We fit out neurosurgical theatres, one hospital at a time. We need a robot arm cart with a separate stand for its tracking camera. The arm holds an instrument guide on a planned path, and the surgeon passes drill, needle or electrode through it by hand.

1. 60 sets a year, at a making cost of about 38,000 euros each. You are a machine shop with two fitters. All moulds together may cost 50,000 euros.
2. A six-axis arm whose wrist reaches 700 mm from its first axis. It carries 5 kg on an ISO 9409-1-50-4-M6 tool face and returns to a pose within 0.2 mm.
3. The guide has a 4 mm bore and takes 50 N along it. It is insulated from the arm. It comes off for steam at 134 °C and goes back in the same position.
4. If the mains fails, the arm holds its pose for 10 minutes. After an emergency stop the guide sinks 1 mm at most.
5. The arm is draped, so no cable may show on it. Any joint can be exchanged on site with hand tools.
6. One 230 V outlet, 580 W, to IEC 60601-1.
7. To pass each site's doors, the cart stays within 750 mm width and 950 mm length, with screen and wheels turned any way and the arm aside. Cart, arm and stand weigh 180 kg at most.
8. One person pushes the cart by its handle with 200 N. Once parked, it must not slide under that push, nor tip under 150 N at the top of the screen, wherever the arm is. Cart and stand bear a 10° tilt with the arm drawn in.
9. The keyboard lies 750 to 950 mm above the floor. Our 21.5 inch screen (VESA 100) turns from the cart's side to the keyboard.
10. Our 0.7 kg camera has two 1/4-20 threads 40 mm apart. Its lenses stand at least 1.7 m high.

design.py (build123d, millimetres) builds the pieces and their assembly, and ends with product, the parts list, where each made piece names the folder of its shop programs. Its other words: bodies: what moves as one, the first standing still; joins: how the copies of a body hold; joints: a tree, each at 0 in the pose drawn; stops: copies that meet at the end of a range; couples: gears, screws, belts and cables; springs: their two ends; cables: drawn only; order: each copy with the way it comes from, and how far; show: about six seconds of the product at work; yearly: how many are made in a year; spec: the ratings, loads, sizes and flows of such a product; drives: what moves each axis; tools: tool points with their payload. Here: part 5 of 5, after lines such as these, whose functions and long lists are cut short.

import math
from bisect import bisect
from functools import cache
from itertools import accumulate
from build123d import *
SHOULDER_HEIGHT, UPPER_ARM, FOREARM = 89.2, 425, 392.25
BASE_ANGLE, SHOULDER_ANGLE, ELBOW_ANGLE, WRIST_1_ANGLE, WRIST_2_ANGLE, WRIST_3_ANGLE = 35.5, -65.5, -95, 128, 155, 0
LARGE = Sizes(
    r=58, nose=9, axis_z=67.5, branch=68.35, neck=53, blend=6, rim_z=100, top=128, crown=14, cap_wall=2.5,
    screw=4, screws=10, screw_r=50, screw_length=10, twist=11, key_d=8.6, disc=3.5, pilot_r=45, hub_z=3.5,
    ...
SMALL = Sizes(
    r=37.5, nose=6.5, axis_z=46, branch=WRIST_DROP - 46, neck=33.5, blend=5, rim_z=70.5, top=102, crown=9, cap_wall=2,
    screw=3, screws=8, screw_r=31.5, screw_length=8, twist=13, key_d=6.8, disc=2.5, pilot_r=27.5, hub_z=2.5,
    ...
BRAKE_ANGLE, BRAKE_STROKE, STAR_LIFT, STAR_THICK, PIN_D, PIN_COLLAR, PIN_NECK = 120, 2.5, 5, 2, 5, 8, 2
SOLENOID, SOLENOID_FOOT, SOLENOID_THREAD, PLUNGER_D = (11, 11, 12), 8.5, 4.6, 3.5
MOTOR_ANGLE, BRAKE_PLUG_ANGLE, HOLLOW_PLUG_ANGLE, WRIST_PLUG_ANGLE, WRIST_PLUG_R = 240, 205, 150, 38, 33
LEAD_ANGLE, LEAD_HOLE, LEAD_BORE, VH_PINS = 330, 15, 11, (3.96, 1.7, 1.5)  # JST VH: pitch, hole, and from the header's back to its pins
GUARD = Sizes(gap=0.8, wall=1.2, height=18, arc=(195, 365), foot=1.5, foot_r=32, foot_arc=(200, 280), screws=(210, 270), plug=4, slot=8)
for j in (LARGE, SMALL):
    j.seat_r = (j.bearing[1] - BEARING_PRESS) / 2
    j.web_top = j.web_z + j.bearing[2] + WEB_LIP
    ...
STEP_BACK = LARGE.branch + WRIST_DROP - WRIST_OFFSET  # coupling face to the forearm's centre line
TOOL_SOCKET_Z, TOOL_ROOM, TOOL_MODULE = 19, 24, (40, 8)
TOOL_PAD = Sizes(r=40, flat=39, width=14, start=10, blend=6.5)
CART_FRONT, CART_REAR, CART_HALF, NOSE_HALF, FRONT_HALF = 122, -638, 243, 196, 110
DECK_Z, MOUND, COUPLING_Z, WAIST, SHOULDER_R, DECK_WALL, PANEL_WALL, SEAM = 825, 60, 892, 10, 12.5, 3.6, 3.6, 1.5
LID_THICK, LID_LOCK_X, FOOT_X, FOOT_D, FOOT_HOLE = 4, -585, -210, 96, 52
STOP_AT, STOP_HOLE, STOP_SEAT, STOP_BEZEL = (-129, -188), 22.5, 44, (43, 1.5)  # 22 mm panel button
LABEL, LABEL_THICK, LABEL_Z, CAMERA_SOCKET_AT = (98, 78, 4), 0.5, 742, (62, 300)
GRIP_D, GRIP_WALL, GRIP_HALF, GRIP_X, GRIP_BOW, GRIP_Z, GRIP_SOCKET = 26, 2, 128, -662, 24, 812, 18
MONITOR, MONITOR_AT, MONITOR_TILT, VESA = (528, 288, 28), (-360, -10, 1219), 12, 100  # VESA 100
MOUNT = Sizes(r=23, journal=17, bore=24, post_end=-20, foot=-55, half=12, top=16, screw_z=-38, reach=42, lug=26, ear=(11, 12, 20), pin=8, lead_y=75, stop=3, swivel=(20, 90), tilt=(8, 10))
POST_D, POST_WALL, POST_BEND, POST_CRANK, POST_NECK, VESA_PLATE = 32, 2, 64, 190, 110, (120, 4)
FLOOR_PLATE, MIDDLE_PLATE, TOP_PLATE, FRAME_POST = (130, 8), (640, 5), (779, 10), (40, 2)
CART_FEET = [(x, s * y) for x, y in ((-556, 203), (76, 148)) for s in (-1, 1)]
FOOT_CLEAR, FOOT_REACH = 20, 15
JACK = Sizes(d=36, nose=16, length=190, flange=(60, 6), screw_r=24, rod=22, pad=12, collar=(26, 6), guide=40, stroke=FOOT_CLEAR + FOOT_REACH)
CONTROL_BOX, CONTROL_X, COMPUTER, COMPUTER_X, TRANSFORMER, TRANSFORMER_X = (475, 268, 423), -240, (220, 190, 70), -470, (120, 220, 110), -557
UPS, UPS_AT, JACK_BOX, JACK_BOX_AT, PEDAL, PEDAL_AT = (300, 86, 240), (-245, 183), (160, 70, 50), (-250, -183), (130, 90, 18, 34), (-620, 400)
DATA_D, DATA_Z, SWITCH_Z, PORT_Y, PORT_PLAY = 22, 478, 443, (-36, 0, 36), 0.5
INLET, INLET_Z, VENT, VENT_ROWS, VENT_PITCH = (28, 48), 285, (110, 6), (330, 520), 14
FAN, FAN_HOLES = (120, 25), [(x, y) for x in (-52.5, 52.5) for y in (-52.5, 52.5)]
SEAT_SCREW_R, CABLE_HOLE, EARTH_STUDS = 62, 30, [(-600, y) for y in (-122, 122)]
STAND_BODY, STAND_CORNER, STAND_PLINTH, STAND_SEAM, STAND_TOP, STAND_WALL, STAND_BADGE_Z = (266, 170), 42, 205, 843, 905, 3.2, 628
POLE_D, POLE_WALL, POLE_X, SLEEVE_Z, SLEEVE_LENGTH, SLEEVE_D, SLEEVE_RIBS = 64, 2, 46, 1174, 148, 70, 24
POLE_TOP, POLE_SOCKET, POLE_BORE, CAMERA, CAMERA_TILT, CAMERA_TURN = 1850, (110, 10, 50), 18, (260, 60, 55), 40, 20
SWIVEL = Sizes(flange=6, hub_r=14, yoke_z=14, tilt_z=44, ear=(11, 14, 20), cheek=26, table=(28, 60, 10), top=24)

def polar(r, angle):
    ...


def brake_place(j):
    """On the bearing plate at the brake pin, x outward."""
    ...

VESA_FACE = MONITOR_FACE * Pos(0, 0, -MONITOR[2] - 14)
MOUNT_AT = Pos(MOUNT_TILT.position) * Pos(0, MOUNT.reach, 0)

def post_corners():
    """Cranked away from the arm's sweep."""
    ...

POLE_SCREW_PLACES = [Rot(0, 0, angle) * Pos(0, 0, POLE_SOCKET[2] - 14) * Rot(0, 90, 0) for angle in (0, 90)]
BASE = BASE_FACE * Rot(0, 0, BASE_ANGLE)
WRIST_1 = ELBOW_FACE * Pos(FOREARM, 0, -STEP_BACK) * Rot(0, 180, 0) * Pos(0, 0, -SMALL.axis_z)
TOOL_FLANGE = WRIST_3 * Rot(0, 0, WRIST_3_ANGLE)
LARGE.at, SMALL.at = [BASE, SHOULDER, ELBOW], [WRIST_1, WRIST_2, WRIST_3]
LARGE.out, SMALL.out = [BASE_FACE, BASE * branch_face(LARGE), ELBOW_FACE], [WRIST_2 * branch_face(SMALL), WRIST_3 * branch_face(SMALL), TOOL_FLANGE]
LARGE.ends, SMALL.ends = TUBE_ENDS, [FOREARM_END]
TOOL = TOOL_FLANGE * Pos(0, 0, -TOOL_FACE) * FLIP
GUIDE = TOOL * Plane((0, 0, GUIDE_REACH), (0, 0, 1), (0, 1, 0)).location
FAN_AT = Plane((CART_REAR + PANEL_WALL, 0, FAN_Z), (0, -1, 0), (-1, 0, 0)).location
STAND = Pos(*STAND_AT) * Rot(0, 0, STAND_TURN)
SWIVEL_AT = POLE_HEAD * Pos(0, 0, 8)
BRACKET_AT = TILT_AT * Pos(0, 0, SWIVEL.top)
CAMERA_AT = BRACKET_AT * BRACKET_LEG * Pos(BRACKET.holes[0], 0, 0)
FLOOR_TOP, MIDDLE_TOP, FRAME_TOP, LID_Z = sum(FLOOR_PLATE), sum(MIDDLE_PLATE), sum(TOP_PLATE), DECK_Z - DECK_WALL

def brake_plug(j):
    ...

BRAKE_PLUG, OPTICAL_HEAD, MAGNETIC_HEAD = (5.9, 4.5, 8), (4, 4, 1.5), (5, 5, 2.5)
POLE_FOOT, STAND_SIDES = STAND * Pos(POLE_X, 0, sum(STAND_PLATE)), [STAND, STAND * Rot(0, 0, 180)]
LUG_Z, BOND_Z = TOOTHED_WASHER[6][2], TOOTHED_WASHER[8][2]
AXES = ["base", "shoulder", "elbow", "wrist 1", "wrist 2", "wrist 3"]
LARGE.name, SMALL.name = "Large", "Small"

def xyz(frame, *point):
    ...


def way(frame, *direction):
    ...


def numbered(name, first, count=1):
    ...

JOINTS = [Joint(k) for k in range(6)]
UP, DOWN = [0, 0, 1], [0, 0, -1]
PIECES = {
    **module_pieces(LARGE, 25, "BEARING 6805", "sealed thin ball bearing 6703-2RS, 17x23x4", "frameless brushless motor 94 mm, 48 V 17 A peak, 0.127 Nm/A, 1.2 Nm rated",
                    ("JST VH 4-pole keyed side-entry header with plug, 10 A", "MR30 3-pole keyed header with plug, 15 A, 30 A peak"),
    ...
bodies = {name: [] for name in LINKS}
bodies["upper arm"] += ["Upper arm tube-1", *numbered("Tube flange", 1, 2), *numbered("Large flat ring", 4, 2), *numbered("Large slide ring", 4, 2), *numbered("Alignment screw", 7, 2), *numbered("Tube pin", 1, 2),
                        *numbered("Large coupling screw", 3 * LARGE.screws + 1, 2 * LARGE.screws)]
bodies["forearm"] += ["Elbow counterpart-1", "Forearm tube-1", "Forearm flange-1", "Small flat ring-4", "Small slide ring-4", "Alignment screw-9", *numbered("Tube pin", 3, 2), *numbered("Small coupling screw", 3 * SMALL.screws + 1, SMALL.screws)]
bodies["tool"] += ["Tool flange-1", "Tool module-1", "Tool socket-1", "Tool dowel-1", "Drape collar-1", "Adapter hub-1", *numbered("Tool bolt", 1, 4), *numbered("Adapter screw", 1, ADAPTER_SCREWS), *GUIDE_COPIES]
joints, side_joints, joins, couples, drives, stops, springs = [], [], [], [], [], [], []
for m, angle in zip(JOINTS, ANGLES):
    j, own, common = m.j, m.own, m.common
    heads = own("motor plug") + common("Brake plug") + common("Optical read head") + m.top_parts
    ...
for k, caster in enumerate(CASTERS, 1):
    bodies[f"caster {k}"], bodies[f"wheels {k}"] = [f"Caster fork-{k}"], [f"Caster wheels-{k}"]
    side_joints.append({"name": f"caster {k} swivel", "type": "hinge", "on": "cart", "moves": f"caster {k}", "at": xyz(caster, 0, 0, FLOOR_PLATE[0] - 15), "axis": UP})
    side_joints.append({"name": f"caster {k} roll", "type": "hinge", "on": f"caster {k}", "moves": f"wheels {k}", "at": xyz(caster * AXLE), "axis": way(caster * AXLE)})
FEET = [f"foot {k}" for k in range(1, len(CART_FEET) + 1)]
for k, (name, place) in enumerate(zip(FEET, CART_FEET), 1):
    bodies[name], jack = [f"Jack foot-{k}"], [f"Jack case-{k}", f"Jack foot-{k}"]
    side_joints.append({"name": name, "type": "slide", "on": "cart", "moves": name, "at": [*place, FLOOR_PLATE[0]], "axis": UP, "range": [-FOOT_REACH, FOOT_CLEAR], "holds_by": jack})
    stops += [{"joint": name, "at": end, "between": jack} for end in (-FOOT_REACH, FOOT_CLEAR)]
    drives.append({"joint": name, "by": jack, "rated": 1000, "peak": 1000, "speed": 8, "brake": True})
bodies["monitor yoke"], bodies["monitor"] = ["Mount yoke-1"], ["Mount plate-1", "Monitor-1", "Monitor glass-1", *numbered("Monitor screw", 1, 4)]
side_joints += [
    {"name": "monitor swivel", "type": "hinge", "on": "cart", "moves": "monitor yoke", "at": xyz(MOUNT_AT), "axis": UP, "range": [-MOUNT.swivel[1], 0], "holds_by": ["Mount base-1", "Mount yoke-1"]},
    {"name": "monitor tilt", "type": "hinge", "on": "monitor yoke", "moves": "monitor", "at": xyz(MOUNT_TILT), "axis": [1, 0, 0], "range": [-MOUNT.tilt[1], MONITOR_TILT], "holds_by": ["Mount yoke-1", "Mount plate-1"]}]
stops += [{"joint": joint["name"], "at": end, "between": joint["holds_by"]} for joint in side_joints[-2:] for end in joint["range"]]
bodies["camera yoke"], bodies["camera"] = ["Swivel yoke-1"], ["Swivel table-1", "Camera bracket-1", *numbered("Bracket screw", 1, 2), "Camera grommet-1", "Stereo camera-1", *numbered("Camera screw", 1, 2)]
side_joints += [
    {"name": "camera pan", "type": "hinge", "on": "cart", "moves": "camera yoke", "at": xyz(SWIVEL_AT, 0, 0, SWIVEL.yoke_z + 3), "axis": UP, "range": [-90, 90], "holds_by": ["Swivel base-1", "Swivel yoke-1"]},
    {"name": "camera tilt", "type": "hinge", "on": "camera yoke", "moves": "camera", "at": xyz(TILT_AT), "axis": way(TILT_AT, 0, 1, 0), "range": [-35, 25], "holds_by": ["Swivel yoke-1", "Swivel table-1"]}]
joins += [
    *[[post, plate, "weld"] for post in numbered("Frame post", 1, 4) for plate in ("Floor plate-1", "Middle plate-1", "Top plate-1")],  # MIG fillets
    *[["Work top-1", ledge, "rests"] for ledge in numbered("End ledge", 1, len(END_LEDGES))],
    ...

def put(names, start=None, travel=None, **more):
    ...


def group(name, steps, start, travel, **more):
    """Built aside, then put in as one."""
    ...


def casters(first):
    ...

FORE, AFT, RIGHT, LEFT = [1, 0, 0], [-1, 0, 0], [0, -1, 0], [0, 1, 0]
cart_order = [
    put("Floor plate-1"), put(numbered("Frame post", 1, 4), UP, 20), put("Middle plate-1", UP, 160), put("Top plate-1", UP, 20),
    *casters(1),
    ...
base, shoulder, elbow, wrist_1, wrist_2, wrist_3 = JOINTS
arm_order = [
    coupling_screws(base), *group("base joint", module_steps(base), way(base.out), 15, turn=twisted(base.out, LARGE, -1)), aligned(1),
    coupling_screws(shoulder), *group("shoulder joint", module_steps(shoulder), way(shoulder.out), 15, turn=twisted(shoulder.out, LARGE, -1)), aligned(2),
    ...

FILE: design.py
stand_order = group("camera stand", [
    put("Stand plate-1"), put("Stand ballast-1", DOWN, 20), put(numbered("Ballast screw", 1, 4), DOWN, 35), *casters(5),
    put("Pole socket-1", UP, 10), put(numbered("Pole socket screw", 1, 4), UP, 65), put("Pole-1", UP, 60),
    *[put(f"Pole set screw-{k}", way(POLE_FOOT * place), 15) for k, place in enumerate(POLE_SCREW_PLACES, 1)],
    put(numbered("Stand spacer", 1, 4), UP, 10), put(numbered("Stand screw", 1, 4), DOWN, 45), put("Stand base shell-1", UP, POLE_TOP), put(numbered("Shell washer", 1, 4), UP, 10), put(numbered("Shell screw", 1, 4), UP, 20),
    *[step for k, side in enumerate(STAND_SIDES, 1) for step in group(f"stand side {k}", [put(f"Stand panel-{k}"), put(f"Stand badge-{k}", way(side, 0, 1, 0), 10)], way(side, 0, -1, 0), 260)],
    put("Stand top-1", UP, POLE_TOP - STAND_SEAM + 20), put("Pole collar-1", UP, POLE_TOP - STAND_TOP + 10), put("Pole sleeve-1", UP, POLE_TOP - SLEEVE_Z + 10), put("Pole plug-1", UP, 30),
    put(["Swivel base-1", "Swivel yoke-1", "Swivel table-1"], UP, 10), put(numbered("Swivel screw", 1, 2), UP, 90),
    put("Camera bracket-1", UP, 10), put(numbered("Bracket screw", 1, 2), UP, 15), put("Camera grommet-1", UP, 10), put("Stereo camera-1", way(CAMERA_AT, 0, 0, -1), 15), put(numbered("Camera screw", 1, 2), way(CAMERA_AT), 15)], LEFT, 100)


# ---------------------------------------------------------------- wiring
def cable(d, finish, corners, radius):
    """From (body, point) corners: straight runs, joined by bends of that radius."""
    points, through = [Vector(*point) for _, point, *_ in corners], []
    for k, ((body, *_), here) in enumerate(zip(corners, points)):
        ways = [(b - a).normalized() for a, b in zip(points[max(k - 1, 0):k + 1], points[max(k - 1, 0) + 1:k + 2])]
        half = math.acos(min(ways[0].dot(ways[-1]), 1)) / 2
        r = corners[k][2] if len(corners[k]) > 2 else radius
        spots = [(here, ways[0])] if half < 0.02 else [
            (here - ways[0] * r * math.tan(half), ways[0]), (here + (ways[1] - ways[0]).normalized() * r * (1 / math.cos(half) - 1), (ways[0] + ways[1]).normalized()), (here + ways[1] * r * math.tan(half), ways[1])]
        through += [[body, [round(v, 2) for v in point], [round(v, 4) for v in heading]] for point, heading in spots]
    return {"d": d, "finish": finish, "through": through}


def bend_of(j):
    return 3 * j.wire + 1


def through_hollow(m, frame, r, lead, y):
    """From a side-entry plug that faces the axis, up over the magnet ring and down into the wire tube; lead: the sizes of plug and wire."""
    j, bend, mouth = m.j, bend_of(lead), r - lead.plug[1] / 2
    low, high = j.board_top + 0.45 * lead.plug[2], j.tube_top + bend
    return [(m.housing_body, xyz(frame, x, y, z), bend) for x, z in ((-mouth, low), (0.55 * bend - mouth, low), (-1.6 * bend, high), (0, high), (0, j.tube_top - 4))]


def through_branch(m, y):
    """From the side-entry plug that faces the branch, down through the board's notch and the housing's window, out along the branch."""
    j, level = m.j, m.j.board_top + 0.45 * m.j.plug[2]
    drop, outside = j.board_r - 3, j.r + 5.5
    corners = ((j.branch_plug_r + j.plug[1] / 2, level), (drop, level), (drop, j.plate_top + 2 + 0.7 * (outside - drop)), (outside, j.plate_top + 2), (outside, j.axis_z), (j.branch + 8, j.axis_z))
    return [(m.housing_body, xyz(m.at, x, y, z), bend_of(j)) for x, z in corners]


def motor_lead(m, k, finish):
    """Up through the bearing plate, and a quarter turn round it to the plug: slack enough to lift the board."""
    j, d = m.j, 0.8 * m.j.wire
    side, level = k * (d + 0.1), j.plate_top + 3.2
    run = [(*polar(j.post_r - 3.5 - 1.5 * d + side, angle), level) for angle in (LEAD_ANGLE - 28, MOTOR_ANGLE + 32)]
    start, end = polar(j.lead_r + side, LEAD_ANGLE), xyz(Rot(0, 0, MOTOR_ANGLE), j.lead_r, -side, 0)[:2]
    return cable(d, finish, [(m.housing_body, xyz(m.at, *point)) for point in ((*start, j.stack[1] + j.coil), (*start, level), *run, (*end, level + 0.4 * k), (*end, j.board_z - j.motor_plug[2]))], 3 * d)


def guarded_lead(m, k, finish):
    """A wrist motor's: up through the guard's slot, and one above the other round the outside of its wall to the plug."""
    j, d = m.j, 0.8 * m.j.wire
    side, level = k * (d + 0.1), j.plate_top + GUARD.foot + 2.4 + k * (d + 0.1)
    start, end = [xyz(Rot(0, 0, angle), r, side, 0)[:2] for r, angle in ((j.motor_r - 0.8, LEAD_ANGLE), (j.motor_r, MOTOR_ANGLE))]
    run = [(*polar(j.motor_r, MOTOR_ANGLE + (LEAD_ANGLE - MOTOR_ANGLE) * step / 5), level) for step in (4, 3, 2, 1)]
    return cable(d, finish, [(m.housing_body, xyz(m.at, *point)) for point in ((*start, j.stack[1] + j.coil), (*start, level), *run, (*end, level), (*end, j.board_z - j.motor_plug[2]))], 3 * d)


def brake_lead(m, x, finish):
    """From the solenoid round to the low side of the housing's rim, where a finger reaches its plug."""
    j, level = m.j, m.j.plate_top + 12
    start = brake_place(j) * Pos(x, SOLENOID[1] / 2, 12)
    corners = [tuple(start.position), tuple((start * Pos(0, 4, 0)).position), (*polar(j.post_r - 5.5 + x, 180), level), (*polar(j.board_r - 6 + x, BRAKE_PLUG_ANGLE), level), xyz(brake_plug(j), x, 0, BRAKE_PLUG[2])]
    return cable(0.7, finish, [(m.housing_body, xyz(m.at, *point)) for point in corners], 2.5)


def harness(d, first, second):
    """48 V, its return and the twisted bus pair, side by side; each end is (frame, its corners for a sideways offset)."""
    side = math.copysign(1, Vector(*way(first[0], 0, 1, 0)).dot(Vector(*way(second[0], 0, 1, 0))))
    return [cable(d, finish, first[1](k * (d + 0.5)) + second[1](side * k * (d + 0.5))[::-1], 0) for k, finish in ((-1, "red plastic"), (0, "white plastic"), (1, "black plastic"))]


def hollow_end(m):
    """The elbow feeds the wrist from its fused plug."""
    angle, r, lead = (WRIST_PLUG_ANGLE, WRIST_PLUG_R, SMALL) if m is elbow else (HOLLOW_PLUG_ANGLE, m.j.hollow_plug_r, m.j)
    frame = m.at * Rot(0, 0, angle - 180)
    return frame, lambda y: through_hollow(m, frame, r, lead, y)


def branch_end(m):
    return m.at, lambda y: through_branch(m, y)


def on_cart(*points):
    return [("cart", point) for point in points]


def up_the_post(x):
    """Out through the mount's hollow axis, where the leads only twist, to the monitor's sockets above its mounting plate."""
    back = (MOUNT_AT.position.Y - xyz(VESA_FACE, 0, MOUNT.lead_y, 0)[1]) / math.cos(math.radians(MONITOR_TILT))
    inside = [("cart", (px + x, py, pz), POST_BEND) for px, py, pz in post_corners()[1:]]
    return inside + [("monitor", xyz(VESA_FACE, x, MOUNT.lead_y, z)) for z in (-back, 0)]


def to_jack(k, start, level, *corners):
    """From the top of the jacks' controller, round the control box at that height, and down onto the jack."""
    plan = [start, *corners, CART_FEET[k]]
    return cable(5, "grey rubber", on_cart((*start, JACK_BOX_TOP), *[(x, y, level) for x, y in plan], (*CART_FEET[k], FLOOR_TOP + JACK.length)), 16)


def from_switch(y, end, z):
    """From a button in the rear panel, inside the frame's post and along that side of the control box."""
    side = math.copysign(1, y)
    plan = [(CART_REAR + 24, y), (-570, y), (-570, side * 125), (-505, side * 125), (-505, end[1]), end]
    return cable(4, "grey rubber", on_cart(*[(u, v, SWITCH_Z) for u, v in plan], (*end, z)), 14)


def to_earth(stud, *corners):
    """A green wire that ends in the lug on that stud."""
    (x, y), z = stud, FLOOR_TOP + LUG_Z + 2.5
    return cable(2.6, "green plastic", on_cart(*corners, (x + 35, y, corners[-1][2]), (x + 35, y, z), (x + 19, y, z)), 9)


BOX_TOP, BOX_REAR = FLOOR_TOP + CONTROL_BOX[2], CONTROL_X - CONTROL_BOX[0] / 2
PC_FRONT, PC_BOTTOM, PC_Z, LOOM_Z = COMPUTER_X + COMPUTER[0] / 2, MIDDLE_PLATE[0] - COMPUTER[2], MIDDLE_PLATE[0] - COMPUTER[2] / 2, BOX_TOP + 40
OUTLET_X, OUTLET_Z = TRANSFORMER_X + 42, FLOOR_TOP + TRANSFORMER[2]
INLET_BACK, SOCKET_Y, SOCKET_Z = CART_REAR + 35, *CAMERA_SOCKET_AT
JACK_BOX_TOP, UPS_TOP, UPS_REAR, SIDE_RUN = FLOOR_TOP + JACK_BOX[2], FLOOR_TOP + UPS[2], UPS_AT[0] - UPS[0] / 2, 160
# Rails: 230 V 2.6 A from the fused inlet through the backup supply to the isolating transformer, and from its outlets in sheathed three-core leads to control box (350 W), computer (120 W), monitor (35 W) and fan (14 W).
# The fifth outlet feeds the jacks' controller (150 W, only while the arm stands still), which gives each jack 24 V 1.5 A and counts its Hall pulses through the same lead.
# Its rocker lowers each foot until the current shows that it bears on the floor; then all four run on in step and lift the casters 10 mm clear. The arm is enabled only with the cart on its feet.
# Earth goes from the inlet to the frame's first stud, and from the second to the transformer's case and outlets and the backup supply. Toothed washers cut the coat under both lugs, and bond the arm's seat and base to the frame.
# The fan blows inward, along the computer that hangs in front of it and over the control box; the air leaves by the lower vents.
# 48 V, limited to 10 A, goes from the control box through every joint's board, with the RS-485 bus beside it: 1.5 mm2 to the elbow, and from the 5 A fuse there 0.5 mm2 to the wrist, which draws up to 4 A. Each board makes its own 12 V and 3.3 V.
# Under each header of a board a TVS array clamps both bus lines to its ground plane.
# The lead through a wire tube is part of its joint: it is threaded, put into its plugs and tested on the bench. At a coupling only its free plug is passed up the neighbour's branch, under the open cap.
# Each motor hangs on its board's three half bridges, each brake solenoid on its low-side switch; both encoder chips sit on the board. The tool module makes the socket's 24 V.
# After a start the magnetic encoder tells which of the motor's 101 turns a joint is in (3.6 degrees each), and the absolute optical encoder where it stands within that turn: no joint moves to find its place.
# A large motor's 17 A flow only between its bridges and its coils. The terminals and plugs of the mains leads are not drawn, and the monitor's is wired on after threading
# The stop button's two channels go to the safety board in the control box: the drives brake to rest, and within 0.5 s it cuts the 48 V, so that the pins drop into standing wheels (stop category 1).
# The pedal's two channels go to the safety board too: the arm moves only while it is pressed, and with it released the servos hold the pose (stop category 2).
# Before an instrument goes in, the arm is locked: the guide may slide 5 mm along its path and turn 1.2 degrees about it, and the controller uses both to bring a spoke of the shoulder's and of the elbow's star wheel against its set pin, on the side that the weight loads. A stop then leaves them no play to run down.
# The camera gets 12 V 0.5 A from the computer, whose two USB sockets and network socket stand in the rear panel.
cables = [
    *harness(LARGE.wire, hollow_end(base), (BASE, lambda y: [("cart", xyz(Pos(0, 0, z) * Rot(0, 0, BASE_ANGLE), x, y, 0), 15) for x, z in ((-85, BOX_TOP), (-85, LOOM_Z), (0, LOOM_Z), (0, COUPLING_Z))])),
    *harness(LARGE.wire, hollow_end(shoulder), branch_end(base)), *harness(LARGE.wire, branch_end(shoulder), branch_end(elbow)),
    *harness(SMALL.wire, hollow_end(elbow), (WRIST_1, lambda y: through_branch(wrist_1, y) + [("forearm", xyz(WRIST_1, FOREARM, y, SMALL.axis_z), 45), ("forearm", xyz(WRIST_1, FOREARM, y, SMALL.axis_z - STEP_BACK - 6))])),
    *harness(SMALL.wire, hollow_end(wrist_1), branch_end(wrist_2)), *harness(SMALL.wire, hollow_end(wrist_2), branch_end(wrist_3)),
    *harness(SMALL.wire, hollow_end(wrist_3), (TOOL_FLANGE, lambda y: [("tool", xyz(TOOL_FLANGE, 0, y, z)) for z in (TOOL_MODULE[1] - TOOL_ROOM, 5)])),
    *[cable(1, finish, [("tool", xyz(TOOL_FLANGE, x, y, -TOOL_SOCKET_Z)) for x in (-TOOL_MODULE[0] / 2, 10 - TOOL_PAD.flat)], 0) for y, finish in ((-1.5, "red plastic"), (0, "white plastic"), (1.5, "black plastic"))],
    *[(motor_lead if m.j is LARGE else guarded_lead)(m, k, finish) for m in JOINTS for k, finish in ((-1, "blue plastic"), (0, "yellow plastic"), (1, "brown plastic"))],
    *[brake_lead(m, x, finish) for m in JOINTS for x, finish in ((-1, "red plastic"), (1, "black plastic"))],
    *[cable(2.6, finish, on_cart(*[(x, y, INLET_Z + z) for x, y in ((INLET_BACK, 0), (INLET_BACK + 20, 0), (INLET_BACK + 20, 122), (-500, 122), (-500, SIDE_RUN), (UPS_REAR, SIDE_RUN))]), 15) for z, finish in ((0, "brown plastic"), (8, "blue plastic"))],
    cable(7, "black rubber", on_cart((UPS_REAR, SIDE_RUN, 200), (OUTLET_X, SIDE_RUN, 200), (OUTLET_X, TRANSFORMER[1] / 2, 200)), 25),
    cable(6, "black rubber", on_cart((OUTLET_X, -TRANSFORMER[1] / 2, 220), (OUTLET_X, -SIDE_RUN, 220), (-310, -SIDE_RUN, 220), (-310, -SIDE_RUN, JACK_BOX_TOP)), 22),
    to_jack(0, (-290, -203), 360), to_jack(1, (-270, -175), 420, (-495, -175), (-495, 203)), to_jack(2, (-185, -175), 360, (30, -168)), to_jack(3, (-205, -SIDE_RUN), 400, (86, -SIDE_RUN), (86, 100)),
    cable(4, "yellow rubber", on_cart((-230, -SIDE_RUN, JACK_BOX_TOP), (-230, -SIDE_RUN, 250), (-230, -CONTROL_BOX[1] / 2, 250)), 15),
    from_switch(PORT_Y[0], (-250, -190), JACK_BOX_TOP), from_switch(PORT_Y[2], (-340, 165), UPS_TOP),
    cable(4, "grey rubber", on_cart((-300, 165, UPS_TOP), (-300, 165, PC_Z), (-300, 82, PC_Z), (PC_FRONT, 82, PC_Z)), 20),
    *[cable(5, "grey rubber", on_cart((CART_REAR + 24, y, DATA_Z), (-560, y, DATA_Z), (-560, y, PC_BOTTOM)), 20) for y in PORT_Y],
    cable(5, "yellow rubber", on_cart((CART_REAR + 18, PORT_Y[1], SWITCH_Z), (BOX_REAR, PORT_Y[1], SWITCH_Z)), 0),
    cable(5, "black rubber", on_cart((CART_REAR - 24, PORT_Y[1], SWITCH_Z), (CART_REAR - 55, PORT_Y[1], SWITCH_Z), (CART_REAR - 55, 80, 4), (CART_REAR - 100, PEDAL_AT[1], 4), (PEDAL_AT[0] - PEDAL[0] / 2, PEDAL_AT[1], 4)), 20),
    to_earth(EARTH_STUDS[0], (INLET_BACK, 0, INLET_Z - 15), (INLET_BACK + 14, 0, INLET_Z - 15)), to_earth(EARTH_STUDS[1], (EARTH_STUDS[1][0] + 35, TRANSFORMER[1] / 2, OUTLET_Z - 40)),
    cable(7, "black rubber", on_cart((OUTLET_X, 25, OUTLET_Z), (OUTLET_X, 25, 330), (BOX_REAR, 25, 330)), 30),
    cable(6, "black rubber", on_cart((OUTLET_X, 75, OUTLET_Z), (OUTLET_X, 75, PC_BOTTOM)), 25),
    cable(6, "black rubber", on_cart((OUTLET_X, -25, OUTLET_Z), (OUTLET_X, -25, 330), (OUTLET_X, -115, 480), (OUTLET_X, -115, LOOM_Z), (FOOT_X + 5, -115, LOOM_Z), (FOOT_X + 5, 0, LOOM_Z)) + up_the_post(5), 22),
    cable(4, "black rubber", on_cart(xyz(FAN_AT, FAN[0] / 2, -30, -18), xyz(FAN_AT, 85, -30, -18), (-580, -85, 400), (OUTLET_X, -75, 300), (OUTLET_X, -75, OUTLET_Z)), 15),
    cable(5, "grey rubber", on_cart((PC_FRONT, 0, PC_Z), (FOOT_X - 5, 0, PC_Z)) + up_the_post(-5), 22),
    cable(5, "blue rubber", on_cart((PC_FRONT, -50, PC_Z), (PC_FRONT + 40, -50, PC_Z), (PC_FRONT + 40, -50, BOX_TOP)), 25),
    *[cable(4, "yellow rubber", on_cart((STOP_AT[0] + x, STOP_AT[1], LID_Z - 45), (STOP_AT[0] + x, STOP_AT[1], LOOM_Z), (STOP_AT[0] + x, -110, LOOM_Z), (STOP_AT[0] + x, -110, BOX_TOP)), 20) for x in (-5, 5)],
    cable(5, "black rubber", on_cart((CART_FRONT - 18, SOCKET_Y, SOCKET_Z), (70, SOCKET_Y, SOCKET_Z), (70, SOCKET_Y, PC_Z), (PC_FRONT, SOCKET_Y, PC_Z)), 20),

    cable(5, "black rubber", on_cart((CART_FRONT + 24, SOCKET_Y, SOCKET_Z), (CART_FRONT + 70, SOCKET_Y, SOCKET_Z), (CART_FRONT + 90, SOCKET_Y + 40, 4), xyz(STAND, POLE_X - 20, -260, 4), xyz(STAND, POLE_X, 0, 4), xyz(SWIVEL_AT, 0, 0, SWIVEL.yoke_z))
          + [("camera", point) for point in (xyz(BRACKET_AT, 0, 0, -5), xyz(BRACKET_AT, 0, 0, 87), xyz(CAMERA_AT, 0, 60, 55), xyz(CAMERA_AT, 0, 60, 0))], 22)]


def pose(angles, seconds):
    return {"move": dict(zip(AXES, angles)), "seconds": seconds}


show = [*[{"move": {**dict.fromkeys(FEET, lift), "monitor swivel": turn}, "seconds": 0.5} for lift, turn in ((FOOT_CLEAR, -MOUNT.swivel[1]), (0, 0))],
        pose((-1, 6, -37, 9, 15, -1), 0.7), pose((-40, 20, -45, 35, 60, -90), 1), pose((-1, 6, -37, 9, 15, -1), 1), pose((1, -4, -3, 10, 10, 17), 0.8), pose((2, -14, 20, 1, -28, 9), 0.9),
        pose((3, 4, -14, 7, 18, 5), 0.9), pose((0, 0, 0, 0, 0, 0), 0.7), {"move": {f"{axis} brake": BRAKE_STROKE for axis in AXES}, "seconds": 0.3}]

product = {
    "name": "Neurosurgical robot arm cart with camera stand", "yearly": 60, "pieces": PIECES, "bodies": bodies, "joins": joins, "joints": joints + side_joints,
    "stops": stops, "couples": couples, "springs": springs, "drives": drives, "cables": cables, "order": cart_order + arm_order + stand_order, "show": show,
    "tools": [{"on": "Tool flange-1", "at": xyz(TOOL), "payload_kg": 5}],
    "spec": {"grams": 143000,
             "volts": 230, "watts": 580, "mates": [["Mount plate-1", "VESA 100"], ["Tool flange-1", "PCD 50"], ["Base bracket-1", "PCD 132"]],
             "loads": [{"on": "Guide bush-1", "newtons": 50, "way": way(GUIDE, 0, 0, -1), "at": xyz(GUIDE)}, {"on": "Grip-1", "newtons": 200, "way": FORE, "at": [GRIP_X - GRIP_BOW, 0, GRIP_Z]}]},
}
